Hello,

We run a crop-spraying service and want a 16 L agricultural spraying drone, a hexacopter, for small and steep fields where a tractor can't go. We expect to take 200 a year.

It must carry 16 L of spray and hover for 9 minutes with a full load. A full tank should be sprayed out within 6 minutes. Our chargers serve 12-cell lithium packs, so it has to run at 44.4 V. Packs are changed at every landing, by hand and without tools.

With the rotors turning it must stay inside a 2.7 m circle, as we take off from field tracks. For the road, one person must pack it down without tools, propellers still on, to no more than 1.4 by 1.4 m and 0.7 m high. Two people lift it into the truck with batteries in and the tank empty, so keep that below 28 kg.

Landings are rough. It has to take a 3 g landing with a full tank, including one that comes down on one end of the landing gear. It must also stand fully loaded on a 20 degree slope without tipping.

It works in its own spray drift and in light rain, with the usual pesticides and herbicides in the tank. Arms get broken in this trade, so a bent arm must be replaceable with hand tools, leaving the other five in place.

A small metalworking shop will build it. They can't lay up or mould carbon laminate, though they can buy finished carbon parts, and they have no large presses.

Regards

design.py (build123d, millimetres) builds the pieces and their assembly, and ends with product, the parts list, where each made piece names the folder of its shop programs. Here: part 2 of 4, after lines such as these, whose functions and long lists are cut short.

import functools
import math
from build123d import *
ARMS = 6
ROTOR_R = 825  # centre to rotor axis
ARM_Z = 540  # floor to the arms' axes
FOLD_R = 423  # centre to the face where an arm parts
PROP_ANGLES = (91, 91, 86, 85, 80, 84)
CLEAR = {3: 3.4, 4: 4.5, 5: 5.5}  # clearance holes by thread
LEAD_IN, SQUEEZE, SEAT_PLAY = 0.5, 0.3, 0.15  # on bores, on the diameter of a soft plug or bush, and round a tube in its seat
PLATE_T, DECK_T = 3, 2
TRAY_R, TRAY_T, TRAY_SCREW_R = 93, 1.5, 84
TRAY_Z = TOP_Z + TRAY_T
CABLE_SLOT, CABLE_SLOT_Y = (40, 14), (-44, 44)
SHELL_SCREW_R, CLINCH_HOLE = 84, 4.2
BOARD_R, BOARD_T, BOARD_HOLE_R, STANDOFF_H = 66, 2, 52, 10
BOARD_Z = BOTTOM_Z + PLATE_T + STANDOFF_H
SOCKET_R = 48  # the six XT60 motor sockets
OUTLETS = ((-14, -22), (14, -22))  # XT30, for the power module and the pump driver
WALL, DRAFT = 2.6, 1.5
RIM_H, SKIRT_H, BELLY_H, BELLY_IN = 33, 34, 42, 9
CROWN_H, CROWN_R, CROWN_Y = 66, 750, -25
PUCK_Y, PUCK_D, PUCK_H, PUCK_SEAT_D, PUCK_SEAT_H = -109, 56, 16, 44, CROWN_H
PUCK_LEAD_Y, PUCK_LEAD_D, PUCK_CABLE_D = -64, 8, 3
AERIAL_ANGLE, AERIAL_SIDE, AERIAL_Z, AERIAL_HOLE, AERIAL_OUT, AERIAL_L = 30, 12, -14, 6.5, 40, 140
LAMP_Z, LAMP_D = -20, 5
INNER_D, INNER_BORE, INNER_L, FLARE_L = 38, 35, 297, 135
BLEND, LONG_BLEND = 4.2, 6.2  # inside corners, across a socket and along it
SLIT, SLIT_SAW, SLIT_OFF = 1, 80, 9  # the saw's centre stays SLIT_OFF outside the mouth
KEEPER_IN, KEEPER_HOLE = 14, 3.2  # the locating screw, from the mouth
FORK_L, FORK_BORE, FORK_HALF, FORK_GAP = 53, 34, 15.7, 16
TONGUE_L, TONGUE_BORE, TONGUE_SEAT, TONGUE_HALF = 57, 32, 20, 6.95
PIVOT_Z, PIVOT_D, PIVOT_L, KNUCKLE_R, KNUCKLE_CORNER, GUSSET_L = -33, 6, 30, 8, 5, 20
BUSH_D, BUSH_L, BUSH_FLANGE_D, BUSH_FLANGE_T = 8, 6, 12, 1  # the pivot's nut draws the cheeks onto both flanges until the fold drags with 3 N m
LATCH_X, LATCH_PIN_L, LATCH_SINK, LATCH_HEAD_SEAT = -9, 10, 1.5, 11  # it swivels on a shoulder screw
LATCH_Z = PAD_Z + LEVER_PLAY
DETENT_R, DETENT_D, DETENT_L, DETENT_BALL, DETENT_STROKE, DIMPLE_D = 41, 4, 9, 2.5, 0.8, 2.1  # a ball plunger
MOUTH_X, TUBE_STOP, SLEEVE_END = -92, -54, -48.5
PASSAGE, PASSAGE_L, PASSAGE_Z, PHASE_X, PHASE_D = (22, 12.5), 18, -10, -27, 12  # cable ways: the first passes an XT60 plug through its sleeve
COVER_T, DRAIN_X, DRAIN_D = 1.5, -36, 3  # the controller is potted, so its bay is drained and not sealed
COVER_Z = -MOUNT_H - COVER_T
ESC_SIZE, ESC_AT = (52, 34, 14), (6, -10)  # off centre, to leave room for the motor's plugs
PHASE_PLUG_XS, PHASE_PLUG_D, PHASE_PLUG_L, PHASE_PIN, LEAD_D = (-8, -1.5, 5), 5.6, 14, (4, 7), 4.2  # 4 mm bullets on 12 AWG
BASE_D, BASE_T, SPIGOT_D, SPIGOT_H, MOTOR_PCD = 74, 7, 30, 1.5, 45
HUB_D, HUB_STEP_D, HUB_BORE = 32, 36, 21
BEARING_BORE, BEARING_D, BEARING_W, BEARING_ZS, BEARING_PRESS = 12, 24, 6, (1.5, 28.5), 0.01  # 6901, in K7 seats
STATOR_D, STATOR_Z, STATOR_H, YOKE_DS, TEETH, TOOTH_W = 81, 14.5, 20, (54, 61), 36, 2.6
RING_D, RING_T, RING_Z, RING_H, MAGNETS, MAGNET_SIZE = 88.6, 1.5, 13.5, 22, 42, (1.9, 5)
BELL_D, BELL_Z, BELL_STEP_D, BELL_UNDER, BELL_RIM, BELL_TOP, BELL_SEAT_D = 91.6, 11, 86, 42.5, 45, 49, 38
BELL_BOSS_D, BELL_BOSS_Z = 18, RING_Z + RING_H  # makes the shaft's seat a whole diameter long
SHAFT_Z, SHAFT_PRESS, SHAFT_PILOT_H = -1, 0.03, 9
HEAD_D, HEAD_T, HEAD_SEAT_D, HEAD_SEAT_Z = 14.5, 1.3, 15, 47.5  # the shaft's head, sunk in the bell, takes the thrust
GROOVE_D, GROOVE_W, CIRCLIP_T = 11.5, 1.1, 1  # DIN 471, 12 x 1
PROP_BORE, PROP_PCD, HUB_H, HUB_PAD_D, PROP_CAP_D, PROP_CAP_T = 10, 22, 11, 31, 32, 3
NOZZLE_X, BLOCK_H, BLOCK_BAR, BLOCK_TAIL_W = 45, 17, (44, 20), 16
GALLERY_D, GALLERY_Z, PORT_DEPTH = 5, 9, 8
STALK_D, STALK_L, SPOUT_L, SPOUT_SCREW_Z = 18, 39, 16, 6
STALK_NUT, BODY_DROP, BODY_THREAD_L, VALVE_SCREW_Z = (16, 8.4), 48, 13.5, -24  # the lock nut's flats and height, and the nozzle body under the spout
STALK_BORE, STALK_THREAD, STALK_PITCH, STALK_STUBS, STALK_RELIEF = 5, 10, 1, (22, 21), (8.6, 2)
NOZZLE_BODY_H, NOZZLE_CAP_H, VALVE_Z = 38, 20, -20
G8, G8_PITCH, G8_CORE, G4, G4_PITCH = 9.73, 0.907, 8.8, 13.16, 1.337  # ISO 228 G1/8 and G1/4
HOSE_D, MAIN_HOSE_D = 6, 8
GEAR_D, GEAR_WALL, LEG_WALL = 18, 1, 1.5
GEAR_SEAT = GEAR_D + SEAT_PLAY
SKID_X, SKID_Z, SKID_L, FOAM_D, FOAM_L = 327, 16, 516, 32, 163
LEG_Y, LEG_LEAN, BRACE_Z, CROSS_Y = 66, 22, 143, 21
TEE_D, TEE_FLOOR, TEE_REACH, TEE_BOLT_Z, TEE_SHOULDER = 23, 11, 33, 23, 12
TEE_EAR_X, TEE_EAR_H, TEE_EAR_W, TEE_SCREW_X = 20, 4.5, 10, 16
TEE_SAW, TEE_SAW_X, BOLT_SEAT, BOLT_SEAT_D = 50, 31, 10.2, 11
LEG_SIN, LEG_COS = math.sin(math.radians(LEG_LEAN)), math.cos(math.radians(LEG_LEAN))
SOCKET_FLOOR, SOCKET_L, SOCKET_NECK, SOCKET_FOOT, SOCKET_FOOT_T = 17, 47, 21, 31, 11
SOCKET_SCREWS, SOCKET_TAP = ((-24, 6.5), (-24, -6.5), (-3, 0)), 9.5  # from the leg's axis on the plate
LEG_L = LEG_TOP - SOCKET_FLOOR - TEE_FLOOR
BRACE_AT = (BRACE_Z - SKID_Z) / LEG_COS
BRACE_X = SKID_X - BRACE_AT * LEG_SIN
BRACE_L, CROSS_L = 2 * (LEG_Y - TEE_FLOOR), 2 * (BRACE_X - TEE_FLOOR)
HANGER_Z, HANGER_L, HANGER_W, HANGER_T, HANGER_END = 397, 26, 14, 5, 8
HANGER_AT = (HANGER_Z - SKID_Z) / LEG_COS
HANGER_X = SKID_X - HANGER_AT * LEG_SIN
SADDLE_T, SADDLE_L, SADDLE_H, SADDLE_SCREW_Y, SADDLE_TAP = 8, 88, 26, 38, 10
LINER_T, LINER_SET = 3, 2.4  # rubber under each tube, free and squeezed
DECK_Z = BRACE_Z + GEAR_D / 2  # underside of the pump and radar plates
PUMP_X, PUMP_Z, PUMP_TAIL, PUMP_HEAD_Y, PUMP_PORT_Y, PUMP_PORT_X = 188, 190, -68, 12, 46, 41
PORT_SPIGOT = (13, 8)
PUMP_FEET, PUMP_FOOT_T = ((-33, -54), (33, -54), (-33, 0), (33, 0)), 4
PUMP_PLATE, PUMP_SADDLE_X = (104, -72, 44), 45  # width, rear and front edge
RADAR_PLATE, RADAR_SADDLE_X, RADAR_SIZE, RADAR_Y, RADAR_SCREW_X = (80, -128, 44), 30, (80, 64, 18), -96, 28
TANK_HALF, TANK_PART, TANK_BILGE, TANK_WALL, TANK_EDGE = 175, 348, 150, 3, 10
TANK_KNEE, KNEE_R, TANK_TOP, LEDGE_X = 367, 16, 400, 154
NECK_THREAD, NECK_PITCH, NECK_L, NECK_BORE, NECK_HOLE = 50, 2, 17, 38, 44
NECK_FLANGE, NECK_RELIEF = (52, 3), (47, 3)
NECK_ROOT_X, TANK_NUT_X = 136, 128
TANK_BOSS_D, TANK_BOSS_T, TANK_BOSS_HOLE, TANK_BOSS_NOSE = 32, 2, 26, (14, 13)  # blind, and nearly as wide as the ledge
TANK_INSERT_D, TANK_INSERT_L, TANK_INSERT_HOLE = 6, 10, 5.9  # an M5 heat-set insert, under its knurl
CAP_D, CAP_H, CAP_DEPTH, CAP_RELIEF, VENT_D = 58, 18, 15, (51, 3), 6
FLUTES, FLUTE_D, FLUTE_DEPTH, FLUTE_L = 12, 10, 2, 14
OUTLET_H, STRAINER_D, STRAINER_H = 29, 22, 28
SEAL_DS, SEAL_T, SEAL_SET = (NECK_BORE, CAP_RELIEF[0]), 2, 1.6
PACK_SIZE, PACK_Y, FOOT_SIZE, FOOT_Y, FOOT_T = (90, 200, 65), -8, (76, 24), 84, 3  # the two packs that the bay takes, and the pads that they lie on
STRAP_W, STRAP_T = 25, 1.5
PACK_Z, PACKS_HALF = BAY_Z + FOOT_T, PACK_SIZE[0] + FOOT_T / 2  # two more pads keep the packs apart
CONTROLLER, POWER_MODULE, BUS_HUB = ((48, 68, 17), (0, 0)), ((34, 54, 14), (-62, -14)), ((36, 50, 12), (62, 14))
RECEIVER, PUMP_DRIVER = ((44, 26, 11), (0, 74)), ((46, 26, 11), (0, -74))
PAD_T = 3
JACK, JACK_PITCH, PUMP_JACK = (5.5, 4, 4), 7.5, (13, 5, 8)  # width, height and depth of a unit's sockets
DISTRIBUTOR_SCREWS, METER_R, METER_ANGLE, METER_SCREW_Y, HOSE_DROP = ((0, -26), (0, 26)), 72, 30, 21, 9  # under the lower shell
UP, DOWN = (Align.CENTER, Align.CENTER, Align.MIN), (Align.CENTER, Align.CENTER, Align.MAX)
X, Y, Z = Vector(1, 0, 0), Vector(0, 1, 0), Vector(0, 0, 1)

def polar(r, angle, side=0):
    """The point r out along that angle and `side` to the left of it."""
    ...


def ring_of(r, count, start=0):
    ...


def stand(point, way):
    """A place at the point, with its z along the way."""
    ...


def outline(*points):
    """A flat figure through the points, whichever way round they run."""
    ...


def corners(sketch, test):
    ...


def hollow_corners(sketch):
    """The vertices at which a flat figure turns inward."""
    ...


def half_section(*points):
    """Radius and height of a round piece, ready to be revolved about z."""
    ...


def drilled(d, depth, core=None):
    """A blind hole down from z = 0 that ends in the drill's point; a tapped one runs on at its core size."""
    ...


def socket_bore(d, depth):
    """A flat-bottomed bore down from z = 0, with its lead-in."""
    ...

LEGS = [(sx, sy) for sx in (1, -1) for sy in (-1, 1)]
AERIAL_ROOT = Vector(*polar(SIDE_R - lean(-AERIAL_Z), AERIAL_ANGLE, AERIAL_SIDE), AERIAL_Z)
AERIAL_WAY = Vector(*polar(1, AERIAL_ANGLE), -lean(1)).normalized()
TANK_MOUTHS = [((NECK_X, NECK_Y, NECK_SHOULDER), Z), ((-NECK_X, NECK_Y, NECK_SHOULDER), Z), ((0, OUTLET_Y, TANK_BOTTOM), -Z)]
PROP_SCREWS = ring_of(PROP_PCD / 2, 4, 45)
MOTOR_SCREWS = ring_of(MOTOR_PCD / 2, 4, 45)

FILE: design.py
def stalk_end(stub):
    r, (neck, relief) = STALK_THREAD / 2, STALK_RELIEF
    return [(STALK_BORE / 2, stub), (r - 0.7, stub), (r, stub - 0.7), (r, relief), (neck / 2, relief), (neck / 2, 0), (STALK_D / 2 - LEAD_IN, 0), (STALK_D / 2, -LEAD_IN)]


def make_nozzle_stalk():
    upper, lower = (stalk_end(stub) for stub in STALK_STUBS)
    with BuildPart() as stalk:  # its threads go in with sealant
        revolve(half_section(*upper, *[(r, -STALK_L - z) for r, z in lower[::-1]]), Axis.Z)
    return stalk.part


# ================================================================ Motor: z = 0 on the mount
def base_profile():
    seat, low, high = (BEARING_D - BEARING_PRESS) / 2, BEARING_ZS[0] + BEARING_W, BEARING_ZS[1]
    top, c = high + BEARING_W, LEAD_IN
    return [(seat + c, -SPIGOT_H), (SPIGOT_D / 2 - c, -SPIGOT_H), (SPIGOT_D / 2, c - SPIGOT_H), (SPIGOT_D / 2, 0), (BASE_D / 2 - c, 0), (BASE_D / 2, c), (BASE_D / 2, BASE_T - 1),
            (BASE_D / 2 - 1, BASE_T), (HUB_STEP_D / 2, BASE_T), (HUB_STEP_D / 2, STATOR_Z), (HUB_D / 2, STATOR_Z), (HUB_D / 2, top - c), (HUB_D / 2 - c, top),
            (seat + c, top), (seat, top - c), (seat, high), (HUB_BORE / 2, high), (HUB_BORE / 2, low), (seat, low), (seat, c - SPIGOT_H)]


def make_motor_base():
    with BuildPart() as base:
        revolve(half_section(*base_profile()), Axis.Z)
        with Locations(*MOTOR_SCREWS):
            Hole(4 / 2)
        with Locations((PHASE_X, 0)):
            Hole(PHASE_D / 2)
    return base.part


def bell_profile():
    r, hole, c = BELL_D / 2, BEARING_BORE / 2, LEAD_IN
    return [(HEAD_SEAT_D / 2, BELL_TOP), (BELL_SEAT_D / 2, BELL_TOP), (r - 1.5, BELL_RIM), (r, BELL_RIM - 1.5), (r, BELL_Z + c), (r - c, BELL_Z), (RING_D / 2 + c, BELL_Z), (RING_D / 2, BELL_Z + c),
            (RING_D / 2, RING_Z + RING_H), (BELL_STEP_D / 2, RING_Z + RING_H), (BELL_STEP_D / 2, BELL_UNDER), (BELL_BOSS_D / 2, BELL_UNDER), (BELL_BOSS_D / 2, BELL_BOSS_Z),
            (hole + 0.3, BELL_BOSS_Z), (hole, BELL_BOSS_Z + 0.3), (hole, HEAD_SEAT_Z), (HEAD_SEAT_D / 2, HEAD_SEAT_Z)]


def make_motor_bell():
    with BuildPart() as bell:
        revolve(half_section(*bell_profile()), Axis.Z)
        with Locations(*PROP_SCREWS):
            Hole(3 / 2)
    return bell.part


def shaft_profile():
    r, press, pilot, c = BEARING_BORE / 2, (BEARING_BORE + SHAFT_PRESS) / 2, PROP_BORE / 2 - 0.03, LEAD_IN
    groove, crown, top = BEARING_ZS[0], HEAD_SEAT_Z + HEAD_T, BELL_TOP + SHAFT_PILOT_H
    return [(0, SHAFT_Z), (r - c, SHAFT_Z), (r, SHAFT_Z + c), (r, groove - GROOVE_W), (GROOVE_D / 2, groove - GROOVE_W), (GROOVE_D / 2, groove), (r, groove), (r, BELL_BOSS_Z - c),
            (press, BELL_BOSS_Z), (press, HEAD_SEAT_Z), (HEAD_D / 2, HEAD_SEAT_Z), (HEAD_D / 2, crown), (pilot, crown), (pilot, top - c), (pilot - c, top), (0, top)]


def make_motor_shaft():
    with BuildPart() as shaft:
        revolve(half_section(*shaft_profile()), Axis.Z)
    return shaft.part


def prop_cap_profile():
    return [(PROP_BORE / 2, 0), (PROP_CAP_D / 2, 0), (PROP_CAP_D / 2, PROP_CAP_T - 0.8), (PROP_CAP_D / 2 - 0.8, PROP_CAP_T), (PROP_BORE / 2, PROP_CAP_T)]


def make_propeller_cap():
    with BuildPart() as cap:
        revolve(half_section(*prop_cap_profile()), Axis.Z)
        with Locations(*PROP_SCREWS):
            Hole(CLEAR[3] / 2)
    return cap.part


# ================================================================ Landing gear
def gear_tube(length, wall, bolts=()):
    """A tube from z = 0 up, with cross holes along y."""
    with BuildPart() as tube:
        Cylinder(GEAR_D / 2, length, align=UP)
        Hole(GEAR_D / 2 - wall)
        for z in bolts:
            with Locations(stand((0, 0, z), Y)):
                Hole(KEEPER_HOLE / 2)
    return tube.part


BOLT_IN = TEE_BOLT_Z - TEE_FLOOR  # a cross bolt, from its tube's end


def make_leg():
    return gear_tube(LEG_L, LEG_WALL, (BOLT_IN, LEG_L - BOLT_IN))


def make_brace():
    return gear_tube(BRACE_L, GEAR_WALL, (BOLT_IN, BRACE_L - BOLT_IN))


def make_cross_tube():
    return gear_tube(CROSS_L, GEAR_WALL, (BOLT_IN, CROSS_L - BOLT_IN))


def make_skid():
    return gear_tube(SKID_L, LEG_WALL)


def make_skid_sleeve():
    with BuildPart() as foam:
        Cylinder(FOAM_D / 2, FOAM_L, align=UP)
        Hole(GEAR_D / 2)
    return foam.part


def cross_bolt_hole():
    """Along y, with a spot face for the head and one for the nut."""
    with BuildPart() as hole:
        with Locations(stand((0, 0, 0), Y)):
            Cylinder(CLEAR[3] / 2, TEE_D)
        with Locations(*[stand((0, s * BOLT_SEAT, 0), Y * s) for s in (1, -1)]):
            Cylinder(BOLT_SEAT_D / 2, 2, align=UP)
    return hole.part


def pinch_ring():
    """A ring for a gear tube, seen along it, with a lug on +x."""
    with BuildSketch() as ring:
        Circle(TEE_D / 2)
        Rectangle(TEE_EAR_X, 2 * TEE_EAR_H, align=(Align.MIN, Align.CENTER))
        fillet(hollow_corners(ring), BLEND)
    return ring.sketch


def pinch_cuts(*mouths):
    """Its bore along y with a lead-in at each of those faces, the slit, and the pinch screw's hole along z."""
    with BuildPart() as cuts:
        with Locations(stand((0, 0, 0), Y)):
            Cylinder(GEAR_SEAT / 2, 4 * TEE_D)
        with Locations(*[stand((0, y, 0), Y * y) for y in mouths]):
            add(socket_bore(GEAR_SEAT, TEE_D / 4))
        with Locations((TEE_SAW_X, 0, 0)):
            Box(TEE_SAW, 4 * TEE_D, SLIT)
        with Locations((TEE_SCREW_X, 0, 0)):
            Cylinder(CLEAR[3] / 2, 2 * TEE_EAR_H, align=UP)
            Cylinder(3 / 2, 2 * TEE_EAR_H, align=DOWN)
    return cuts.part


def make_tee():
    """A pinch ring round y, and a socket up z."""
    r = TEE_D / 2
    with BuildPart() as tee:
        with BuildSketch(Plane.XZ) as side:
            Circle(r)
            Rectangle(TEE_EAR_X, 2 * TEE_EAR_H, align=(Align.MIN, Align.CENTER))
            Rectangle(TEE_D, TEE_SHOULDER, align=(Align.CENTER, Align.MIN))
            fillet([v for v in hollow_corners(side) if v.Y < 0], BLEND)
        extrude(amount=r, both=True)
        with BuildSketch() as plan:
            Rectangle(TEE_D, TEE_D)
            Rectangle(TEE_EAR_X, TEE_EAR_W, align=(Align.MIN, Align.CENTER))
            fillet(hollow_corners(plan), BLEND)
            fillet(corners(plan, lambda x, y: x > TEE_EAR_X - 1), 3)
        extrude(amount=TEE_D, both=True, mode=Mode.INTERSECT)
        with Locations((0, 0, TEE_SHOULDER)):
            Cylinder(r - 0.1, TEE_REACH - TEE_SHOULDER, align=UP)
        with Locations((0, 0, TEE_REACH)):
            add(socket_bore(GEAR_SEAT, TEE_REACH - TEE_FLOOR), mode=Mode.SUBTRACT)
        add(pinch_cuts(r, -r), mode=Mode.SUBTRACT)
        add(Pos(0, 0, TEE_BOLT_Z) * cross_bolt_hole(), mode=Mode.SUBTRACT)
    return tee.part


def leaned(x, z):
    """A level offset x and an upright one z, in the frame of a right-hand leg."""
    return x * LEG_COS + z * LEG_SIN, z * LEG_COS - x * LEG_SIN


SOCKET_TAPS = [((leaned(dx, 0)[0], dy, leaned(dx, 0)[1]), Vector(LEG_SIN, 0, LEG_COS)) for dx, dy in SOCKET_SCREWS]


def make_leg_socket():
    """z runs up the leg, from the point where its axis meets the plate; the foot lies against the plate."""
    r = TEE_D / 2
    under = lambda x: (x, -SOCKET_FOOT_T / LEG_COS - x * LEG_SIN / LEG_COS)
    with BuildPart() as socket:
        with BuildSketch(Plane.XZ) as side:
            add(outline((r, -r * LEG_SIN / LEG_COS), leaned(-SOCKET_FOOT, 0), leaned(-SOCKET_FOOT, -SOCKET_FOOT_T), under(-r), (-r, -SOCKET_NECK), (r, -SOCKET_NECK)))
            fillet(hollow_corners(side), BLEND)
        extrude(amount=r, both=True)
        with Locations((0, 0, -SOCKET_NECK)):
            Cylinder(r - 0.1, SOCKET_L - SOCKET_NECK, align=DOWN)
        with Locations(stand((0, 0, -SOCKET_L), -Z)):
            add(socket_bore(GEAR_SEAT, SOCKET_L - SOCKET_FLOOR), mode=Mode.SUBTRACT)
        add(Pos(0, 0, -SOCKET_FLOOR - BOLT_IN) * cross_bolt_hole(), mode=Mode.SUBTRACT)
        with Locations(*[stand(*tap) for tap in SOCKET_TAPS[:2]]):
            Hole(4 / 2, SOCKET_FOOT_T + 1)
        with Locations(stand(*SOCKET_TAPS[2])):
            add(drilled(4, SOCKET_TAP, 3.3), mode=Mode.SUBTRACT)
    return socket.part


HANGER_BOLT = (TANK_NUT_X - HANGER_X, TANK_TOP + TANK_BOSS_T - HANGER_Z)  # level and upright, from the clamp's middle to the tank's boss
HANGER_TOP = (HANGER_BOLT[1] + HANGER_T + TEE_D / 2 * LEG_SIN) / LEG_COS


def make_tank_clamp():
    """A pinch ring round z, and a tongue that lies level over the tank's ledge."""
    r, (reach, low), top = TEE_D / 2, HANGER_BOLT, HANGER_TOP
    root = lambda z: (-r, (z + r * LEG_SIN) / LEG_COS)
    with BuildPart() as clamp:
        with BuildSketch() as plan:
            add(pinch_ring())
            Rectangle(HANGER_END - reach, HANGER_W, align=(Align.MAX, Align.CENTER))
            fillet(hollow_corners(plan), BLEND)
        extrude(amount=2 * HANGER_L, both=True)
        with BuildSketch(Plane.XZ) as side:
            add(outline((-r, top), leaned(reach - HANGER_END, low + HANGER_T), leaned(reach - HANGER_END, low), root(low), (-r, top - HANGER_L), (r, top - HANGER_L),
                        (r, -TEE_EAR_W / 2), (TEE_EAR_X, -TEE_EAR_W / 2), (TEE_EAR_X, TEE_EAR_W / 2), (r, TEE_EAR_W / 2), (r, top)))
            fillet(hollow_corners(side), BLEND)
        extrude(amount=TEE_D, both=True, mode=Mode.INTERSECT)
        add(Rot(-90, 0, 0) * pinch_cuts(HANGER_L - top), mode=Mode.SUBTRACT)
        x, z = leaned(reach, low)
        with Locations(stand((x, 0, z), (LEG_SIN, 0, LEG_COS))):
            Hole(CLEAR[5] / 2)
    return clamp.part


def make_saddle():
    """Cradles both cross tubes, lying flat: it is screwed hard to the plate above."""
    with BuildPart() as saddle:
        with BuildSketch() as side:
            with Locations((0, GEAR_D / 2)):
                Rectangle(SADDLE_L, SADDLE_H, align=(Align.CENTER, Align.MAX))
            fillet(side.vertices().group_by(Axis.Y)[0], 6)
            with Locations((CROSS_Y, 0), (-CROSS_Y, 0)):
                Circle(GEAR_D / 2 + LINER_SET, mode=Mode.SUBTRACT)
                Rectangle(GEAR_D + 2 * LINER_SET, GEAR_D, align=(Align.CENTER, Align.MIN), mode=Mode.SUBTRACT)
        extrude(amount=SADDLE_T / 2, both=True)
        with Locations(*[stand((s * SADDLE_SCREW_Y, GEAR_D / 2, 0), Y) for s in (1, -1)]):
            add(drilled(4, SADDLE_TAP, 3.3), mode=Mode.SUBTRACT)
    return saddle.part


def make_saddle_liner():
    seat = GEAR_D / 2 + LINER_SET
    with BuildPart() as liner:
        with BuildSketch():
            Circle(seat)
            Circle(seat - LINER_T, mode=Mode.SUBTRACT)
            Rectangle(2 * seat, seat, align=(Align.CENTER, Align.MAX), mode=Mode.INTERSECT)
        extrude(amount=SADDLE_T / 2, both=True)
    return liner.part


def deck_plate(size, saddle_x, holes, d):
    width, rear, front = size
    with BuildPart() as plate:
        with BuildSketch():
            with Locations((0, (rear + front) / 2)):
                RectangleRounded(width, front - rear, 6)
            with GridLocations(2 * saddle_x, 2 * SADDLE_SCREW_Y, 2, 2):
                Circle(CLEAR[4] / 2, mode=Mode.SUBTRACT)
            with Locations(*holes):
                Circle(d / 2, mode=Mode.SUBTRACT)
            with Locations((0, -14)):
                RectangleRounded(40, 84, 8, mode=Mode.SUBTRACT)
        extrude(amount=DECK_T)
    return plate.part


RADAR_SCREWS = [(s * RADAR_SCREW_X, RADAR_Y) for s in (1, -1)]


def make_pump_plate():
    return deck_plate(PUMP_PLATE, PUMP_SADDLE_X, PUMP_FEET, CLEAR[4])


def make_radar_plate():
    return deck_plate(RADAR_PLATE, RADAR_SADDLE_X, RADAR_SCREWS, CLEAR[3])


# ================================================================ Tank fittings
def make_pack_pad():
    with BuildPart() as pad:
        with BuildSketch():
            RectangleRounded(*FOOT_SIZE, 5)
        extrude(amount=FOOT_T)
    return pad.part


def neck_profile():
    bore, r, (flange, t), (relief, w) = NECK_BORE / 2, NECK_THREAD / 2, NECK_FLANGE, NECK_RELIEF
    return [(bore, NECK_L), (r - 1.3, NECK_L), (r, NECK_L - 1.3), (r, t + w), (relief / 2, t + w), (relief / 2, t), (flange / 2, t), (flange / 2, 0), (NECK_HOLE / 2, 0), (NECK_HOLE / 2, -TANK_WALL), (bore, -TANK_WALL)]


def make_tank_neck():
    with BuildPart() as neck:  # spin welded into the tank, whose mould can't form a thread
        revolve(half_section(*neck_profile()), Axis.Z)
    return neck.part


def tank_boss_profile():
    nose, length = TANK_BOSS_NOSE
    return [(0, -length), (nose / 2 - 1, -length), (nose / 2, 1 - length), (nose / 2, -TANK_WALL - 2), (TANK_BOSS_HOLE / 2, -TANK_WALL), (TANK_BOSS_HOLE / 2, 0), (TANK_BOSS_D / 2, 0),
            (TANK_BOSS_D / 2, TANK_BOSS_T), (0, TANK_BOSS_T)]


def make_tank_boss():
    with BuildPart() as boss:
        revolve(half_section(*tank_boss_profile()), Axis.Z)
        with Locations((0, 0, TANK_BOSS_T)):
            add(drilled(TANK_INSERT_HOLE, TANK_INSERT_L + 0.5), mode=Mode.SUBTRACT)
    return boss.part


FLUTE_CENTRES = ring_of((CAP_D + FLUTE_D) / 2 - FLUTE_DEPTH, FLUTES)


def cap_profile(height, centre):
    """A cap with its mouth on z = 0; `centre` runs from its floor to its crown."""
    r, thread, (neck, relief) = CAP_D / 2, NECK_THREAD / 2, CAP_RELIEF
    return [(r - 2, height), (r, height - 2), (r, LEAD_IN), (r - LEAD_IN, 0), (thread + LEAD_IN, 0), (thread, LEAD_IN), (thread, CAP_DEPTH - relief), (neck / 2, CAP_DEPTH - relief), (neck / 2, CAP_DEPTH), *centre]


def fluted_cap(height, hole):
    with BuildPart() as cap:
        revolve(half_section(*cap_profile(height, [(hole / 2, CAP_DEPTH), (hole / 2, height)])), Axis.Z)
        with Locations(*[(x, y, height) for x, y in FLUTE_CENTRES]):
            Cylinder(FLUTE_D / 2, FLUTE_L, align=DOWN, mode=Mode.SUBTRACT)
    return cap.part


def make_filler_cap():
    return fluted_cap(CAP_H, VENT_D)


def make_outlet_cap():
    return fluted_cap(OUTLET_H, G4)  # G1/4 right through, for the strainer and the elbow


def make_cap_seal():
    with BuildPart() as seal:
        Cylinder(SEAL_DS[1] / 2, SEAL_T, align=UP)
        Hole(SEAL_DS[0] / 2)
    return seal.part


# ================================================================ Bought parts
CAP_HEADS = {3: (5.5, 3, 2.5), 4: (7, 4, 3), 5: (8.5, 5, 4)}  # ISO 4762: head, height, key
BUTTON_HEADS = {3: (5.7, 1.65, 2), 4: (7.6, 2.2, 2.5), 5: (9.5, 2.75, 3)}  # ISO 7380
LOCKNUTS = {3: (5.5, 2.4, 4), 4: (7, 3.2, 5), 5: (8, 4.7, 6.2)}  # ISO 10511: flats, hexagon, height
FITTING_6, FITTING_8 = (HOSE_D, G8, 6, 13, 11.8, 16.5), (MAIN_HOSE_D, G4, 7, 16, 13.8, 18.5)  # hose, thread, its length, flats, body, height
ELBOW_H, ELBOW_REACH, COLLAR_OUT = 15.5, 21, 2.5
SOCKET_H, PLUG_H = 8, 13
BULLET_D, BULLET_L, TERMINAL_X, TERMINAL_Z = 15, 26, 22, 48
BULLET_NOSE, BULLET_PIN, BULLET_KEY_W = (11.5, 18), (8, 13), 2.5  # the shrouded socket, and the pin that stands sunk in the pack
MAIN_LEAD_D, BULLET_CUP = 7.5, -4  # 7 AWG, soldered into the back of the socket
PLUS_KEYS, MINUS_KEYS = (45, 135), (0, 180)  # neither plug enters the other's terminal
PUMP_MOTOR_D, PUMP_HEAD, PUMP_ROTOR_D, PUMP_SHAFT_D = 52, (54, 56, 58), 30, 8
DISTRIBUTOR_R, METER_HALF = 38, 26


def screw(d, length, heads=CAP_HEADS):
    head, high, key = heads[d]
    r, tip = head / 2, 0.12 * d
    crown = [(r, 0.9 * high), (0.9 * r, high)] if heads is CAP_HEADS else [(r, 0.15 * high), (0.9 * r, 0.4 * high), (0.45 * r, high)]
    with BuildPart() as part:
        revolve(half_section((0, -length), (d / 2 - tip, -length), (d / 2, tip - length), (d / 2, 0), (r, 0), *crown, (0, high)), Axis.Z)
        with BuildSketch(Plane.XY.offset(high)):
            RegularPolygon(key / 2, 6, major_radius=False)
        extrude(amount=-0.55 * high, mode=Mode.SUBTRACT)
    return part.part


def tapping_screw(length):
    with BuildPart() as part:
        revolve(half_section((0, -length), (0.3, -length), (1.45, 2.3 - length), (1.45, 0), (2.75, 0), (2.75, 1.4), (1.8, 2.4), (0, 2.4)), Axis.Z)
        with Locations((0, 0, 2.4)), PolarLocations(0, 2, angular_range=180):
            Box(2.8, 0.7, 1.3, align=DOWN, mode=Mode.SUBTRACT)
    return part.part


def hexagon(flats, height, bore, crown=0):
    with BuildPart() as part:
        with BuildSketch():
            RegularPolygon(flats / 2, 6, major_radius=False)
        extrude(amount=height)
        if crown:
            Cylinder(0.47 * flats, crown, align=UP)
        Hole(bore / 2)
    return part.part


def locknut(d):
    flats, height, crown = LOCKNUTS[d]
    return hexagon(flats, height, d, crown)


def turned(*profile):
    with BuildPart() as part:
        revolve(half_section(*profile), Axis.Z)
    return part.part


def ring(bore, d, height):
    return turned((bore / 2, 0), (d / 2, 0), (d / 2, height), (bore / 2, height))


def shoulder_screw(length):
    """ISO 7379, 6 mm, M5: the shoulder stands on z = 0."""
    r, top = PIVOT_D / 2, length + 4.5
    with BuildPart() as bolt:
        revolve(half_section((0, -9.5), (2, -9.5), (2.5, -9), (2.5, -2.4), (1.93, -2.4), (1.93, 0), (r - 0.01, 0), (r - 0.01, length), (5, length), (5, top - 0.4), (4.6, top), (0, top)), Axis.Z)
        with BuildSketch(Plane.XY.offset(top)):
            RegularPolygon(1.5, 6, major_radius=False)
        extrude(amount=-2.4, mode=Mode.SUBTRACT)
    return bolt.part


def make_pivot_bush():
    bore, r, flange, end = PIVOT_D / 2 + 0.01, BUSH_D / 2, BUSH_FLANGE_D / 2, BUSH_FLANGE_T - BUSH_L
    return turned((bore, end), (r - 0.3, end), (r, end + LEAD_IN), (r, 0), (flange, 0), (flange, BUSH_FLANGE_T - 0.2), (flange - 0.2, BUSH_FLANGE_T), (bore + 0.3, BUSH_FLANGE_T), (bore, BUSH_FLANGE_T - 0.3))


def make_detent_plunger():
    """Its nose lies on z = 0."""
    r, room = DETENT_D / 2, DETENT_BALL / 2 + 0.03
    with BuildPart() as body:
        revolve(half_section((room, 0), (r - 0.3, 0), (r, 0.3), (r, DETENT_L - 0.3), (r - 0.3, DETENT_L), (0, DETENT_L), (0, 0.6 * DETENT_L), (room, 0.6 * DETENT_L)), Axis.Z)
        with Locations((0, 0, DETENT_L)):
            Box(2 * DETENT_D, 0.6, 0.7, align=DOWN, mode=Mode.SUBTRACT)
    return body.part


def make_detent_ball():
    with BuildPart() as ball:
        Sphere(DETENT_BALL / 2)
    return ball.part


def make_clinch_nut():
    return turned((1.5, -0.9), (CLINCH_HOLE / 2, -0.9), (CLINCH_HOLE / 2, 0), (3.15, 0), (3.15, 1.5), (1.5, 1.5))


def heat_insert(thread, d, length):
    return turned((thread / 2, 0), (d / 2, 0), (d / 2, -length), (thread / 2, -length))


def grommet(hole, bore):
    neck, lip, g = hole / 2, hole / 2 + min(1.5, hole / 8), PLATE_T / 2
    return turned((bore / 2, -g - 1.5), (lip - 1, -g - 1.5), (lip, -g), (neck, -g), (neck, g), (lip, g), (lip - 1, g + 1.5), (bore / 2, g + 1.5))

def make_vent_valve():
    """A duckbill, hanging from its flange on z = 0: it lets air in, and no liquid out."""
    stem, wall = (VENT_D + SQUEEZE) / 2, CAP_H - CAP_DEPTH
    return turned((1.8, 1), (4.5, 1), (4.5, 0), (stem, 0), (stem, -wall), (stem + 0.5, -wall), (2.5, -wall - 2), (0.6, -11), (0, -11), (0, -10), (1.8, -wall - 2))


def make_slot_grommet():
    (length, width), g = CABLE_SLOT, TRAY_T / 2
    with BuildPart() as grommet:
        with BuildSketch():
            SlotOverall(length, width)
        extrude(amount=g, both=True)
        with BuildSketch(Plane.XY.offset(g), Plane.XY.offset(-g - 1.2)):
            SlotOverall(length + 3, width + 3)
        extrude(amount=1.2)
        with BuildSketch():
            SlotOverall(length - 2, width - 2)
        extrude(amount=2 * TRAY_T, both=True, mode=Mode.SUBTRACT)
    return grommet.part


def bush(hole, length):
    return ring(hole - 2, hole + SQUEEZE, length)


def make_lead_bush():
    length, width = PASSAGE
    with BuildPart() as lining:
        with BuildSketch():
            SlotOverall(length + SQUEEZE, width + SQUEEZE)
            SlotOverall(length - 2, width - 2, mode=Mode.SUBTRACT)
        extrude(amount=11)
    return lining.part


def make_skid_plug():
    fin, body = GEAR_D / 2 - LEG_WALL + SQUEEZE / 2, GEAR_D / 2 - LEG_WALL - 1
    fins = [point for z in (-3, -6.5, -10) for point in ((body, z), (fin, z), (fin, z - 0.6), (body, z - 1.2))]
    return turned((0, 1.6), (GEAR_D / 2 - 1, 1.6), (GEAR_D / 2, 0.8), (GEAR_D / 2, 0), (body, 0), *fins, (body, -12), (body - 1.2, -12), (body - 1.2, 0), (0, 0))


def make_bearing_outer():
    r = BEARING_D / 2
    return turned((8.2, 0.3), (10.2, 0.3), (10.2, 0), (r, 0), (r, BEARING_W), (10.2, BEARING_W), (10.2, BEARING_W - 0.3), (8.2, BEARING_W - 0.3))


EXTERNAL_CIRCLIP_T = 1  # ring thickness
EXTERNAL_CIRCLIP_LUG = 3.3  # height of the lugs, across the ring
EXTERNAL_CIRCLIP_B = 1.8  # ring's width opposite the gap
EXTERNAL_CIRCLIP_HOLE = 1.7  # plier holes
EXTERNAL_CIRCLIP_WIDE = 3.4  # width of a lug, along the ring
EXTERNAL_CIRCLIP_GROOVE = 11.5  # groove diameter
EXTERNAL_CIRCLIP_GAP = 3.3  # gap between the lugs, fitted


def make_external_circlip_ring():
    inner = EXTERNAL_CIRCLIP_GROOVE / 2  # it sits on the groove's floor
    across = EXTERNAL_CIRCLIP_GAP / 2 + EXTERNAL_CIRCLIP_WIDE / 2  # from the middle to a plier hole
    with BuildPart() as ring:
        with BuildSketch() as flat:
            with Locations((0, 0.2 * EXTERNAL_CIRCLIP_B)):
                Circle(inner + 0.8 * EXTERNAL_CIRCLIP_B)  # off centre: the ring thins towards its lugs
            with Locations((-across, -0.6 * inner), (across, -0.6 * inner)):
                Rectangle(EXTERNAL_CIRCLIP_WIDE, inner + EXTERNAL_CIRCLIP_LUG, align=(Align.CENTER, Align.MAX))
            Circle(inner + EXTERNAL_CIRCLIP_LUG, mode=Mode.INTERSECT)
            Circle(inner, mode=Mode.SUBTRACT)
            Rectangle(EXTERNAL_CIRCLIP_GAP, inner + 2 * EXTERNAL_CIRCLIP_LUG, align=(Align.CENTER, Align.MAX), mode=Mode.SUBTRACT)
            fillet(flat.vertices(), 0.15 * EXTERNAL_CIRCLIP_B)
            down = math.sqrt((inner + EXTERNAL_CIRCLIP_LUG - EXTERNAL_CIRCLIP_HOLE) ** 2 - across**2)
            with Locations((-across, -down), (across, -down)):
                Circle(EXTERNAL_CIRCLIP_HOLE / 2, mode=Mode.SUBTRACT)  # for the pliers
        extrude(amount=EXTERNAL_CIRCLIP_T)
    return ring.part


HEXAGON_STANDOFF_M = 3  # thread, major diameter
HEXAGON_STANDOFF_L = 10  # length
HEXAGON_STANDOFF_AF = 5.5  # width across flats
HEXAGON_STANDOFF_DEPTH = 5.0  # thread depth from each end; half of L where it runs right through


def make_hexagon_standoff_standoff():
    up = (Align.CENTER, Align.CENTER, Align.MIN)
    with BuildPart() as standoff:
        Cylinder(0.59 * HEXAGON_STANDOFF_AF, HEXAGON_STANDOFF_L, align=up)
        chamfer(standoff.edges().filter_by(GeomType.CIRCLE), 0.08 * HEXAGON_STANDOFF_AF)  # turned ends, which cut the hexagon's corners
        with BuildSketch():
            RegularPolygon(HEXAGON_STANDOFF_AF / 2, 6, major_radius=False, rotation=30)
        extrude(amount=HEXAGON_STANDOFF_L, mode=Mode.INTERSECT)
        with Locations((0, 0, 0), (0, 0, HEXAGON_STANDOFF_L - HEXAGON_STANDOFF_DEPTH)):
            Cylinder(HEXAGON_STANDOFF_M / 2, HEXAGON_STANDOFF_DEPTH, align=up, mode=Mode.SUBTRACT)  # threads, at their major diameter
    return standoff.part


def make_stator():
    with BuildPart() as stator:
        with BuildSketch(Plane.XY.offset(STATOR_Z)):
            Circle(YOKE_DS[1] / 2)
            Circle(YOKE_DS[0] / 2, mode=Mode.SUBTRACT)
            Circle(HUB_STEP_D / 2 + 1)
            with PolarLocations(0, 6, 30):
                Rectangle(YOKE_DS[1] / 2 - 1, 3, align=(Align.MIN, Align.CENTER))
            with PolarLocations((YOKE_DS[1] - 2) / 2, TEETH):
                Rectangle((STATOR_D - YOKE_DS[1]) / 2 + 0.9, TOOTH_W, align=(Align.MIN, Align.CENTER))
            Circle(HUB_D / 2 + 0.02, mode=Mode.SUBTRACT)
        extrude(amount=STATOR_H)
    return stator.part


def make_winding():
    inner, outer, low, high = YOKE_DS[1] / 2 + 0.5, STATOR_D / 2 - 1.2, STATOR_Z - 3.5, STATOR_Z + STATOR_H + 3.5
    with BuildPart() as coils:
        revolve(half_section((inner, low), (outer, low), (outer, high), (inner, high)), Axis.Z)
        with Locations((0, 0, STATOR_Z)), PolarLocations(inner - 1, TEETH):
            Box(outer - inner + 2, TOOTH_W, STATOR_H, align=(Align.MIN, Align.CENTER, Align.MIN), mode=Mode.SUBTRACT)
        with Locations((0, 0, low + 2)), PolarLocations(inner - 1, TEETH, 180 / TEETH):  # the gaps between the coils
            Box(outer - inner + 2, 0.6, 2 * STATOR_H, align=(Align.MIN, Align.CENTER, Align.MIN), mode=Mode.SUBTRACT)
    return coils.part


def make_magnet_ring():
    r = RING_D / 2 - 0.02
    with BuildPart() as rotor:
        with BuildSketch(Plane.XY.offset(RING_Z)):
            Circle(r)
            Circle(r - RING_T, mode=Mode.SUBTRACT)
            with PolarLocations(r - RING_T + 0.1, MAGNETS):
                Rectangle(*MAGNET_SIZE, align=(Align.MAX, Align.CENTER))
        extrude(amount=RING_H)
    return rotor.part


def keyed_plug(size):
    """Its half under z = 0 is in the socket; two corners are cut off for the key."""
    w, h, depth = size
    with BuildPart() as plug:
        Box(w, h, 2 * depth)
        chamfer(plug.edges().filter_by(Axis.Z).group_by(Axis.Y)[-1], 0.3 * h)
    return plug.part


def jack(size, column, end):
    """A socket's mouth in the front (1) or rear (-1) end of a case."""
    return Location(Plane((column * JACK_PITCH, end * size[1] / 2, size[2] / 2), X * -end, Y * end))


def cased(size, plugs=0):
    """A cased board, lying on z = 0, with that many sockets in each of its ends."""
    w, length, h = size
    with BuildPart() as case:
        with BuildSketch():
            RectangleRounded(w, length, 4)
        extrude(amount=h)
        chamfer(case.edges().group_by(Axis.Z)[-1], 1)
        if plugs:
            with Locations(*[jack(size, i - (plugs - 1) / 2, end) for i in range(plugs) for end in (1, -1)]):
                add(keyed_plug(JACK), mode=Mode.SUBTRACT)
    return case.part


PUMP_SOCKET = Location(Plane((PUMP_DRIVER[0][0] / 2, 0, PUMP_DRIVER[0][2] / 2), Y, X))
PHASE_SOCKETS = [stand((x, ESC_SIZE[1] / 2, ESC_SIZE[2] / 2), Y) for x in PHASE_PLUG_XS]


def make_pump_driver():
    with BuildPart() as driver:
        add(cased(PUMP_DRIVER[0], 3))
        add(PUMP_SOCKET * keyed_plug(PUMP_JACK), mode=Mode.SUBTRACT)
    return driver.part


def make_speed_controller():
    with BuildPart() as controller:
        add(cased(ESC_SIZE))
        with Locations(*PHASE_SOCKETS):
            Hole(PHASE_PIN[0] / 2, PHASE_PIN[1] + 1)
    return controller.part


def make_phase_plug():
    r, pin_r, pin_l = PHASE_PLUG_D / 2, PHASE_PIN[0] / 2, PHASE_PIN[1]
    return turned((0, -pin_l), (pin_r - LEAD_IN, -pin_l), (pin_r, LEAD_IN - pin_l), (pin_r, 0), (r, 0), (r, PHASE_PLUG_L), (0, PHASE_PLUG_L))


def make_radar():
    with BuildPart() as radar:  # its face looks down
        add(Rot(180, 0, 0) * cased(RADAR_SIZE))
        with Locations(*[(x, 0) for x, _ in RADAR_SCREWS]):
            Hole(3 / 2, 8)
    return radar.part


def make_satellite_puck():
    r = PUCK_D / 2
    with BuildPart() as puck:
        revolve(half_section((0, 0), (PUCK_SEAT_D / 2 - 1, 0), (r - 2, 3), (r, 5), (r, PUCK_H - 3), (r - 3, PUCK_H), (r - 5, PUCK_H), (r - 5.5, PUCK_H - 0.6), (r - 6, PUCK_H), (0, PUCK_H)), Axis.Z)
        with Locations(stand((0, r - 2, 9), Y)):
            Cone(4, 2.5, 9, align=UP)
    return puck.part


def make_aerial():
    """z runs out of the shell; the whip hangs along -y."""
    with BuildPart() as aerial:
        revolve(half_section((0, -8), (3.175, -8), (3.175, 0), (5, 0), (5, 12), (4, 13), (4, AERIAL_OUT), (0, AERIAL_OUT)), Axis.Z)
        with Locations(stand((0, 8, AERIAL_OUT), -Y)):
            add(turned((0, 0), (4, 0), (5.5, 1.5), (5.5, 45), (4, 52), (3, AERIAL_L + 6), (1.5, AERIAL_L + 8), (0, AERIAL_L + 8)))
    return aerial.part


def make_status_lamp():
    return turned((0, -8), (2.9, -8), (2.9, 0), (LAMP_D / 2 - 0.05, 0), (LAMP_D / 2 - 0.05, 2.6), (1.5, 3.6), (0, 3.6))


def power_socket(size, hole):
    length, width, pitch, d = size
    with BuildPart() as socket:
        Box(length, width, SOCKET_H, align=UP)
        with Locations((0, 0, SOCKET_H)), GridLocations(pitch, 0, 2, 1):
            Hole(d / 2, SOCKET_H - 1)
        chamfer(socket.edges().filter_by(Axis.Z).filter_by(GeomType.LINE).group_by(Axis.X)[0], 0.3 * width)  # the key
        with GridLocations(pitch, 0, 2, 1):
            Cylinder(hole / 2 - 0.1, BOARD_T + 1, align=DOWN)
    return socket.part


def power_plug(size):
    length, width, pitch, d = size
    with BuildPart() as plug:
        Box(length, width, PLUG_H, align=UP)
        chamfer(plug.edges().filter_by(Axis.Z).group_by(Axis.X)[0], 0.3 * width)
        with GridLocations(pitch, 0, 2, 1):
            Cylinder(d / 2, SOCKET_H - 2, align=DOWN)
    return plug.part


def bullet_nose(keys, play=0):
    """A battery plug's nose, down from z = 0; with play, its room in the pack."""
    d, length = BULLET_NOSE
    with BuildPart() as nose:
        with BuildSketch():
            Circle(d / 2 + play)
            for angle in keys:
                with PolarLocations(0, 1, angle):
                    Rectangle(BULLET_D / 2 - 0.3 + play, BULLET_KEY_W + 2 * play, align=(Align.MIN, Align.CENTER))
        extrude(amount=-length - 4 * play)
        with Locations((0, 0, -length - 4 * play)):
            Cylinder(BULLET_PIN[0] / 2, BULLET_PIN[1], align=UP, mode=Mode.SUBTRACT)
    return nose.part


PACK_TERMINALS = [stand((s * TERMINAL_X, PACK_SIZE[1] / 2, TERMINAL_Z), Y) for s in (-1, 1)]  # plus, minus


def make_battery_pack():
    with BuildPart() as pack:
        Box(*PACK_SIZE, align=UP)
        fillet(pack.edges().filter_by(Axis.Y), 5)
        for place, keys in zip(PACK_TERMINALS, (PLUS_KEYS, MINUS_KEYS)):
            add(place * bullet_nose(keys, 0.15), mode=Mode.SUBTRACT)
    return pack.part


def battery_plug(keys):
    r = BULLET_D / 2
    with BuildPart() as plug:
        revolve(half_section((0, 0), (r, 0), (r, BULLET_L - 4), (r - 1.5, BULLET_L), (0, BULLET_L)), Axis.Z)
        add(bullet_nose(keys))
        with Locations((0, 0, BULLET_L)):
            Hole(MAIN_LEAD_D / 2 + 0.1, BULLET_L - BULLET_CUP)
    return plug.part


def make_battery_strap():
    low, high = TANK_TOP + TANK_BOSS_T, PACK_Z + PACK_SIZE[2]
    under = [(PACKS_HALF - 1, high), (TANK_NUT_X - 9, low), (LEDGE_X - 1, low), (LEDGE_X + 15, low - 24)]
    over = [(x + dx * STRAP_T, z + dz * STRAP_T) for (x, z), (dx, dz) in zip(under, ((0.45, 1), (0.45, 1), (0.55, 1), (0.83, 0.55)))]
    flip = lambda points: [(-x, z) for x, z in points[::-1]]
    with BuildPart() as strap:
        extrude(Plane.XZ * outline(*flip(under), *under, *over[::-1], *flip(over)[::-1]), STRAP_W / 2, both=True)
        with BuildSketch(Plane.XZ):  # the turn round both packs
            with Locations((0, (PACK_Z + high) / 2)):
                RectangleRounded(2 * (PACKS_HALF + STRAP_T), PACK_SIZE[2] + 2 * STRAP_T, 5 + STRAP_T)
                RectangleRounded(2 * PACKS_HALF, PACK_SIZE[2], 5, mode=Mode.SUBTRACT)
        extrude(amount=STRAP_W / 2, both=True)
        top, foot = (Vector(x, 0, z) for x, z in under[:2])
        with Locations(Location(Plane((top + foot) / 2, foot - top, (foot - top).cross(Y)))):
            Box(30, STRAP_W + 6, 7, align=UP)  # the buckle, which a hand reaches between the legs
        with Locations((TANK_NUT_X, 0, low), (-TANK_NUT_X, 0, low)):
            Hole(CLEAR[5] / 2)
    return strap.part


def make_hose_tie():
    """Round the inner arm and the hose under it; the arm's axis is z."""
    drop = INNER_D / 2 + HOSE_D / 2

    def loop(grow):
        s = (INNER_D - HOSE_D) / 2 / drop
        c, big, small = math.sqrt(1 - s * s), INNER_D / 2 + grow, HOSE_D / 2 + grow
        with BuildSketch() as figure:
            Circle(big)
            with Locations((0, -drop)):
                Circle(small)
            add(outline((big * c, -big * s), (small * c, -drop - small * s), (-small * c, -drop - small * s), (-big * c, -big * s)))
        return figure.sketch

    with BuildPart() as tie:
        extrude(loop(1.1), 1.8, both=True)
        with Locations((0, -drop - HOSE_D / 2 - 2.5, 0)):
            Box(5, 4.5, 6)
        extrude(loop(0), 4, both=True, mode=Mode.SUBTRACT)
    return tie.part


def push_fitting(size):
    hose, thread, stub, flats, body, high = size
    with BuildPart() as fitting:
        add(hexagon(flats, 5, hose - 1.5))
        revolve(half_section((hose / 2 - 0.75, -stub), (thread / 2 - 0.6, -stub), (thread / 2, 0.6 - stub), (thread / 2, 0), (body / 2, 0), (body / 2, high - 0.6), (body / 2 - 0.6, high),
                             (hose / 2 + 1, high), (hose / 2 + 1, high - 5), (hose / 2 + 0.1, high - 5), (hose / 2 + 0.1, 5), (hose / 2 - 0.75, 5)), Axis.Z)
    return fitting.part


def release_collar(hose):
    r = hose / 2
    return turned((r + 0.1, -4.5), (r + 1, -4.5), (r + 1, 0.5), (r + 3.2, 0.5), (r + 3.2, COLLAR_OUT), (r + 0.1, COLLAR_OUT))


def make_elbow():
    r, bore = 7.8, 2.8
    with BuildPart() as elbow:
        add(hexagon(16, 5.5, 3 * bore))
        revolve(half_section((0, -7), (G4 / 2 - 0.6, -7), (G4 / 2, -6.4), (G4 / 2, 0), (r, 0), (r, ELBOW_H + 8), (r - 2, ELBOW_H + 10), (0, ELBOW_H + 10)), Axis.Z)
        with Locations(Location(Plane((ELBOW_REACH, 0, ELBOW_H), Z, X))):
            Cylinder(r - 1, ELBOW_REACH, align=DOWN)
            for radius, depth in ((MAIN_HOSE_D / 2 + 1, 5), (MAIN_HOSE_D / 2 + 0.1, ELBOW_REACH - 5), (bore - 0.4, ELBOW_REACH)):
                Cylinder(radius, depth, align=DOWN, mode=Mode.SUBTRACT)
        with Locations((0, 0, ELBOW_H + 3)):
            Cylinder(bore, 2 * ELBOW_H, align=DOWN, mode=Mode.SUBTRACT)
    return elbow.part


VALVE_SCREW = stand((9, 0, VALVE_SCREW_Z), X)


def make_nozzle_body():
    """A wet-boom body with its diaphragm check valve, from its inlet face on z = 0 down."""
    with BuildPart() as body:
        revolve(half_section((STALK_THREAD / 2, 0), (10, 0), (10, -9), (9, -10), (9, -30), (10.5, -31), (10.5, -NOZZLE_BODY_H + 3), (8, -NOZZLE_BODY_H + 3), (8, -NOZZLE_BODY_H - 8),
                             (2.5, -NOZZLE_BODY_H - 8), (2.5, -BODY_THREAD_L), (STALK_THREAD / 2, -BODY_THREAD_L)), Axis.Z)
        with Locations(stand((-4, 0, VALVE_Z), -X)):
            add(turned((0, 0), (7.5, 0), (7.5, 8), (12.5, 8), (14, 9.5), (14, 20), (12, 22), (7, 22), (7, 32), (6, 33), (0, 33)))
        with Locations(stand((-19, 0, VALVE_Z), -X)), PolarLocations(14, 8):
            Box(2.4, 2.4, 9)
        with Locations(VALVE_SCREW):
            Hole(3 / 2, 5)
    return body.part


def make_nozzle_cap():
    with BuildPart() as cap:
        revolve(half_section((8, 0), (12.5, 0), (12.5, -11), (10, -14), (9, -NOZZLE_CAP_H), (5, -NOZZLE_CAP_H), (5, -13), (8, -13)), Axis.Z)
        with PolarLocations(11, 2, 90):
            Box(6.5, 3, 15, align=(Align.MIN, Align.CENTER, Align.MAX))
    return cap.part


def make_nozzle_tip():
    with BuildPart() as tip:
        revolve(half_section((2.5, 0), (7.6, 0), (7.6, -2), (5, -2), (5, -10), (3.5, -11.5), (0.5, -11.5), (0.5, -9.5), (2.5, -8)), Axis.Z)
        with Locations((0, 0, -10)):
            Box(1, 12, 2, align=DOWN, mode=Mode.SUBTRACT)  # the slot that fans the spray
    return tip.part


def make_strainer():
    r, stub = STRAINER_D / 2, FITTING_6[2]
    with BuildPart() as strainer:
        revolve(half_section((4, -stub), (G4 / 2, -stub), (G4 / 2, 0), (r, 0), (r, STRAINER_H - 2), (r - 2, STRAINER_H), (0, STRAINER_H), (0, STRAINER_H - 1.5), (r - 1.5, STRAINER_H - 2.5), (r - 1.5, 2), (4, 2)), Axis.Z)
        with Locations((0, 0, STRAINER_H / 2)), PolarLocations(r, 12):
            Box(5, 1.2, STRAINER_H - 8, mode=Mode.SUBTRACT)
    return strainer.part


def make_pump():
    """About its motor's axis, which runs along y; the head is toward +y."""
    w, length, h = PUMP_HEAD
    floor, front = DECK_Z + DECK_T - PUMP_Z, PUMP_HEAD_Y + length
    with BuildPart() as pump:
        with Locations(stand((0, PUMP_TAIL, 0), Y)):
            add(turned((0, 0), (9, 0), (10, 3), (PUMP_MOTOR_D / 2 - 3, 3), (PUMP_MOTOR_D / 2, 6), (PUMP_MOTOR_D / 2, PUMP_HEAD_Y - PUMP_TAIL), (0, PUMP_HEAD_Y - PUMP_TAIL)))
        with BuildSketch(Plane.XZ.offset(-PUMP_HEAD_Y)):
            RectangleRounded(w, h, 14)
        extrude(amount=-length)
        with BuildSketch(Plane.XZ.offset(-front)):  # the pressure switch
            with Locations((0, 6)):
                RectangleRounded(30, 36, 6)
        extrude(amount=-18)
        with Locations(stand((0, front, 0), Y)), GridLocations(w - 14, h - 16, 2, 2):
            Cylinder(3, 2.5, align=UP)
        with BuildSketch(Plane.XY.offset(floor)):
            with Locations((0, (PUMP_FEET[0][1] + PUMP_FEET[-1][1]) / 2)):
                RectangleRounded(2 * PUMP_FEET[1][0] + 12, PUMP_FEET[-1][1] - PUMP_FEET[0][1] + 14, 6)
            with Locations(*PUMP_FEET):
                Circle(CLEAR[4] / 2, mode=Mode.SUBTRACT)
        extrude(amount=PUMP_FOOT_T)
        with Locations((0, (PUMP_FEET[0][1] + PUMP_FEET[-1][1]) / 2, floor)):
            Box(34, 56, 18, align=UP)
        with Locations(stand((0, PUMP_TAIL, 0), Y)):
            add(pump_rotor(0.5), mode=Mode.SUBTRACT)
        with Locations(stand((0, PUMP_PORT_Y, 0), X)):
            Cylinder(PORT_SPIGOT[0] / 2, w, mode=Mode.SUBTRACT)
    return pump.part


def pump_rotor(room):
    """Armature and wobble cam on their shaft; with room, the space that they turn in."""
    s, r, head = PUMP_SHAFT_D / 2 + room / 10, PUMP_ROTOR_D / 2 + room, PUMP_HEAD_Y - PUMP_TAIL
    return turned((0, 1 - 4 * room), (s, 1 - 4 * room), (s, 16 - room), (r, 16 - room), (r, head - 14 + room), (s, head - 14 + room), (s, head + 4 - room), (r, head + 4 - room),
                  (r, head + 16 + room / 5), (0, head + 16 + room / 5))


def make_pump_rotor():
    with BuildPart() as rotor:
        add(pump_rotor(0))
        with Locations(Location((0, 0, PUMP_HEAD_Y - PUMP_TAIL + 14), (0, 6, 0))):
            Box(2 * PUMP_ROTOR_D, 2 * PUMP_ROTOR_D, 10, align=UP, mode=Mode.SUBTRACT)
    return rotor.part


def make_pump_port():
    length = PUMP_PORT_X - PUMP_HEAD[0] / 2
    d, depth = PORT_SPIGOT
    return turned((4, -depth), (d / 2, -depth), (d / 2, 0), (10.5, 0), (10.5, length), (G4 / 2, length), (G4 / 2, length - 9), (4, length - 9))


def make_distributor():
    """Hangs from z = 0: one 8 mm inlet, and six 6 mm outlets."""
    with BuildPart() as star_piece:
        Cylinder(19, 2 * HOSE_DROP, align=DOWN)
        with BuildSketch():
            SlotOverall(2 * DISTRIBUTOR_SCREWS[1][1] + 10, 10, rotation=90)
            with Locations(*DISTRIBUTOR_SCREWS):
                Circle(1.6, mode=Mode.SUBTRACT)
        extrude(amount=-2)
        ports = [(a, HOSE_D) for a in range(0, 360, 60)] + [(METER_ANGLE, MAIN_HOSE_D)]
        for mode, wall in ((Mode.ADD, 2), (Mode.SUBTRACT, 0.1)):
            for angle, hose in ports:
                with Locations(stand((*polar(12, angle), -HOSE_DROP), (*polar(1, angle), 0))):
                    Cylinder(hose / 2 + wall, DISTRIBUTOR_R - 12, align=UP, mode=mode)
        with Locations((0, 0, -HOSE_DROP)):
            Cylinder(14, 11, mode=Mode.SUBTRACT)
    return star_piece.part


def make_flow_meter():
    with BuildPart() as meter:
        Cylinder(16, 2 * HOSE_DROP + 2, align=DOWN)
        with BuildSketch():
            SlotOverall(2 * METER_SCREW_Y + 10, 10, rotation=90)
            with Locations((0, METER_SCREW_Y), (0, -METER_SCREW_Y)):
                Circle(1.6, mode=Mode.SUBTRACT)
        extrude(amount=-2)
        with Locations(stand((0, 0, -HOSE_DROP), X)):
            Cylinder(7, 2 * METER_HALF)
            Cylinder(MAIN_HOSE_D / 2 + 0.1, 2 * METER_HALF, mode=Mode.SUBTRACT)
    return meter.part


# ================================================================ Places
K = range(ARMS)
HUB = Pos(0, 0, ARM_Z)
ARM = [HUB * Rot(0, 0, 60 * k) for k in K]
FOLD = [arm * Pos(FOLD_R) for arm in ARM]
LATCH = [fold * Pos(LATCH_X, 0, LATCH_Z) for fold in FOLD]
MOUNT = [arm * Pos(ROTOR_R) for arm in ARM]
ROTOR = [mount * Rot(0, 0, angle) for mount, angle in zip(MOUNT, PROP_ANGLES)]
MOUTHS = [mouth for k in K for mouth in (FOLD[k] * Pos(-FORK_L), FOLD[k] * Pos(TONGUE_L) * Rot(0, 0, 180), MOUNT[k] * Pos(MOUTH_X))]
BLOCK = [mount * Pos(0, 0, COVER_Z) for mount in MOUNT]
PORT = [block * Location(Plane((0, 0, GALLERY_Z - BLOCK_H), Y, -X)) for block in BLOCK]
NOZZLE = [block * Pos(NOZZLE_X, 0, -BLOCK_H - SPOUT_L - BODY_DROP) for block in BLOCK]
ESC = [block * Pos(*ESC_AT, COVER_T) for block in BLOCK]
ACROSS = Location(Plane((0, 0, 0), Y, X))  # a flat piece stood up, square to x
BOARD = Pos(0, 0, BOARD_Z + BOARD_T)
MOTOR_SOCKET = [BOARD * Rot(0, 0, 60 * k) * Pos(SOCKET_R) * Rot(0, 0, 90) for k in K]
OUTLET = [BOARD * Pos(x, y) for x, y in OUTLETS]
BELLY_Z = ARM_Z - BELLY_H
PUCK_LEAD = HUB * Pos(0, PUCK_LEAD_Y, CROWN_H - (PUCK_LEAD_Y - CROWN_Y) ** 2 / (2 * CROWN_R) - WALL / 2)
AERIAL = HUB * Location(Plane(AERIAL_ROOT, Vector(*polar(1, AERIAL_ANGLE + 90)), AERIAL_WAY))
METER = Pos(0, 0, BELLY_Z) * Rot(0, 0, METER_ANGLE) * Pos(METER_R)
LEG = [Pos(sx * SKID_X, sy * LEG_Y, SKID_Z) * Rot(0, 0, 90 - 90 * sx) * Rot(0, -LEG_LEAN, 0) for sx, sy in LEGS]
BRACE_TEE = [leg * Location(Plane((0, 0, BRACE_AT), X, Y * -sx * sy)) for leg, (sx, sy) in zip(LEG, LEGS)]
CROSS_TEE = [Location(Plane((sx * BRACE_X, sy * CROSS_Y, BRACE_Z), Z, X * -sx)) for sx, sy in LEGS]
TEES = LEG + BRACE_TEE + CROSS_TEE
OUTWARD = [Rot(0, 0, 90 - 90 * sx * sy) for sx, sy in LEGS]  # the legs' bolts have their heads away from each other
CROSS_BOLTS = [*[leg * Pos(0, 0, TEE_BOLT_Z) * turn for leg, turn in zip(LEG, OUTWARD)], *[place * Pos(0, 0, TEE_BOLT_Z) for place in BRACE_TEE + CROSS_TEE],
               *[leg * Pos(0, 0, TEE_FLOOR + LEG_L - BOLT_IN) * turn for leg, turn in zip(LEG, OUTWARD)]]
HANGER = [leg * Pos(0, 0, HANGER_AT) for leg in LEG]
SKID_END = [stand((sx * SKID_X, sy * SKID_L / 2, SKID_Z), Y * sy) for sx, sy in LEGS]
SADDLE_XS = (PUMP_X - PUMP_SADDLE_X, PUMP_X + PUMP_SADDLE_X, -RADAR_SADDLE_X, RADAR_SADDLE_X)
PUMP = Pos(PUMP_X, 0, PUMP_Z)
PUMP_IN = PUMP * stand((-PUMP_PORT_X, PUMP_PORT_Y, 0), -X)
NECK = [stand(*mouth) for mouth in TANK_MOUTHS]
CAP = [neck * Pos(0, 0, NECK_L + SEAL_SET - CAP_DEPTH) for neck in NECK]
ELBOW = [PUMP * Location(Plane((PUMP_PORT_X, PUMP_PORT_Y, 0), Z, X)), Location(Plane((CAP[2] * Pos(0, 0, OUTLET_H)).position, X, -Z))]
ELBOW_END = [elbow * stand((ELBOW_REACH, 0, ELBOW_H), X) for elbow in ELBOW]
PACK = [Pos(s * (PACKS_HALF - PACK_SIZE[0] / 2), PACK_Y, PACK_Z) for s in (-1, 1)]
PACK_PADS = [*[pack * Pos(0, s * FOOT_Y, -FOOT_T) for pack in PACK for s in (-1, 1)],
             *[PACK[0] * Pos(PACK_SIZE[0] / 2, s * PACK_SIZE[1] / 4, PACK_SIZE[2] / 2) * ACROSS for s in (-1, 1)]]
TERMINAL = [pack * place for pack in PACK for place in PACK_TERMINALS]
UNITS = {"Flight controller-1": (CONTROLLER, PAD_T), "Bus hub-1": (BUS_HUB, 0), "Receiver-1": (RECEIVER, 0), "Pump driver-1": (PUMP_DRIVER, 0)}
SIGNALS = {  # each signal plug's unit, column and end
    **{f"arm {k + 1}": ("Flight controller-1", column, 1 if k < 3 else -1) for k, column in enumerate((2.5, 1.5, -1.5, -2.5, -1.5, 1.5))},
    "puck": ("Flight controller-1", 2.5, -1), "lamp": ("Flight controller-1", -2.5, 1), "radio in": ("Flight controller-1", 0.5, 1), "pump out": ("Flight controller-1", 0.5, -1),
    "radio out": ("Receiver-1", 0, -1), "pump in": ("Pump driver-1", 0, 1), "radar": ("Bus hub-1", 0.5, -1), "meter": ("Bus hub-1", 1.5, -1)}
SIGNAL = {name: Pos(*at, TRAY_Z + pad) * jack(size, column, end) for name, (unit, column, end) in SIGNALS.items() for (size, at), pad in [UNITS[unit]]}
PUMP_PLUG = Pos(*PUMP_DRIVER[1], TRAY_Z) * PUMP_SOCKET


def spot(place, x=0, y=0, z=0):
    return [round(v, 3) for v in (place * Pos(x, y, z)).position]


def way(place, x=0, y=0, z=0):
    return [round(v, 5) for v in ((place * Pos(x, y, z)).position - place.position).normalized()]


def names(piece, *numbers):
    return [f"{piece}-{number}" for number in numbers]


def every(piece, count):
    return names(piece, *range(1, count + 1))


def of_arm(k, *pieces):
    """The copies on arm k: a piece's name, or its name and how many each arm has."""
    pairs = [piece if isinstance(piece, tuple) else (piece, 1) for piece in pieces]
    return [f"{name}-{k * count + i + 1}" for name, count in pairs for i in range(count)]


def propeller(k):
    return f"Propeller {'CW' if k % 2 else 'CCW'}-{k // 2 + 1}"


def sleeve_screws(k, end):
    """Both pinch screws and the locating screw of the fork (0), the tongue (1) or the mount (2)."""
    i = 3 * k + end
    return names("Pinch screw", 2 * i + 1, 2 * i + 2) + names("Locating screw", i + 1)


def put(copies, source=Z, travel=40):
    return {"put": [copies] if isinstance(copies, str) else copies, "from": list(source), "travel": travel}


def group(name, *steps):
    return {"group": name, "steps": list(steps)}


def first(*copies):
    return {"put": list(copies)}


def thread(male, d, pitch, start, end):
    return {"male": male, "d": d, "pitch": pitch, "from": list(start), "to": list(end)}


def bought(name, finish, grams, material, **more):
    return {"bought": name, "finish": finish, "grams": grams, "material": material, **more}
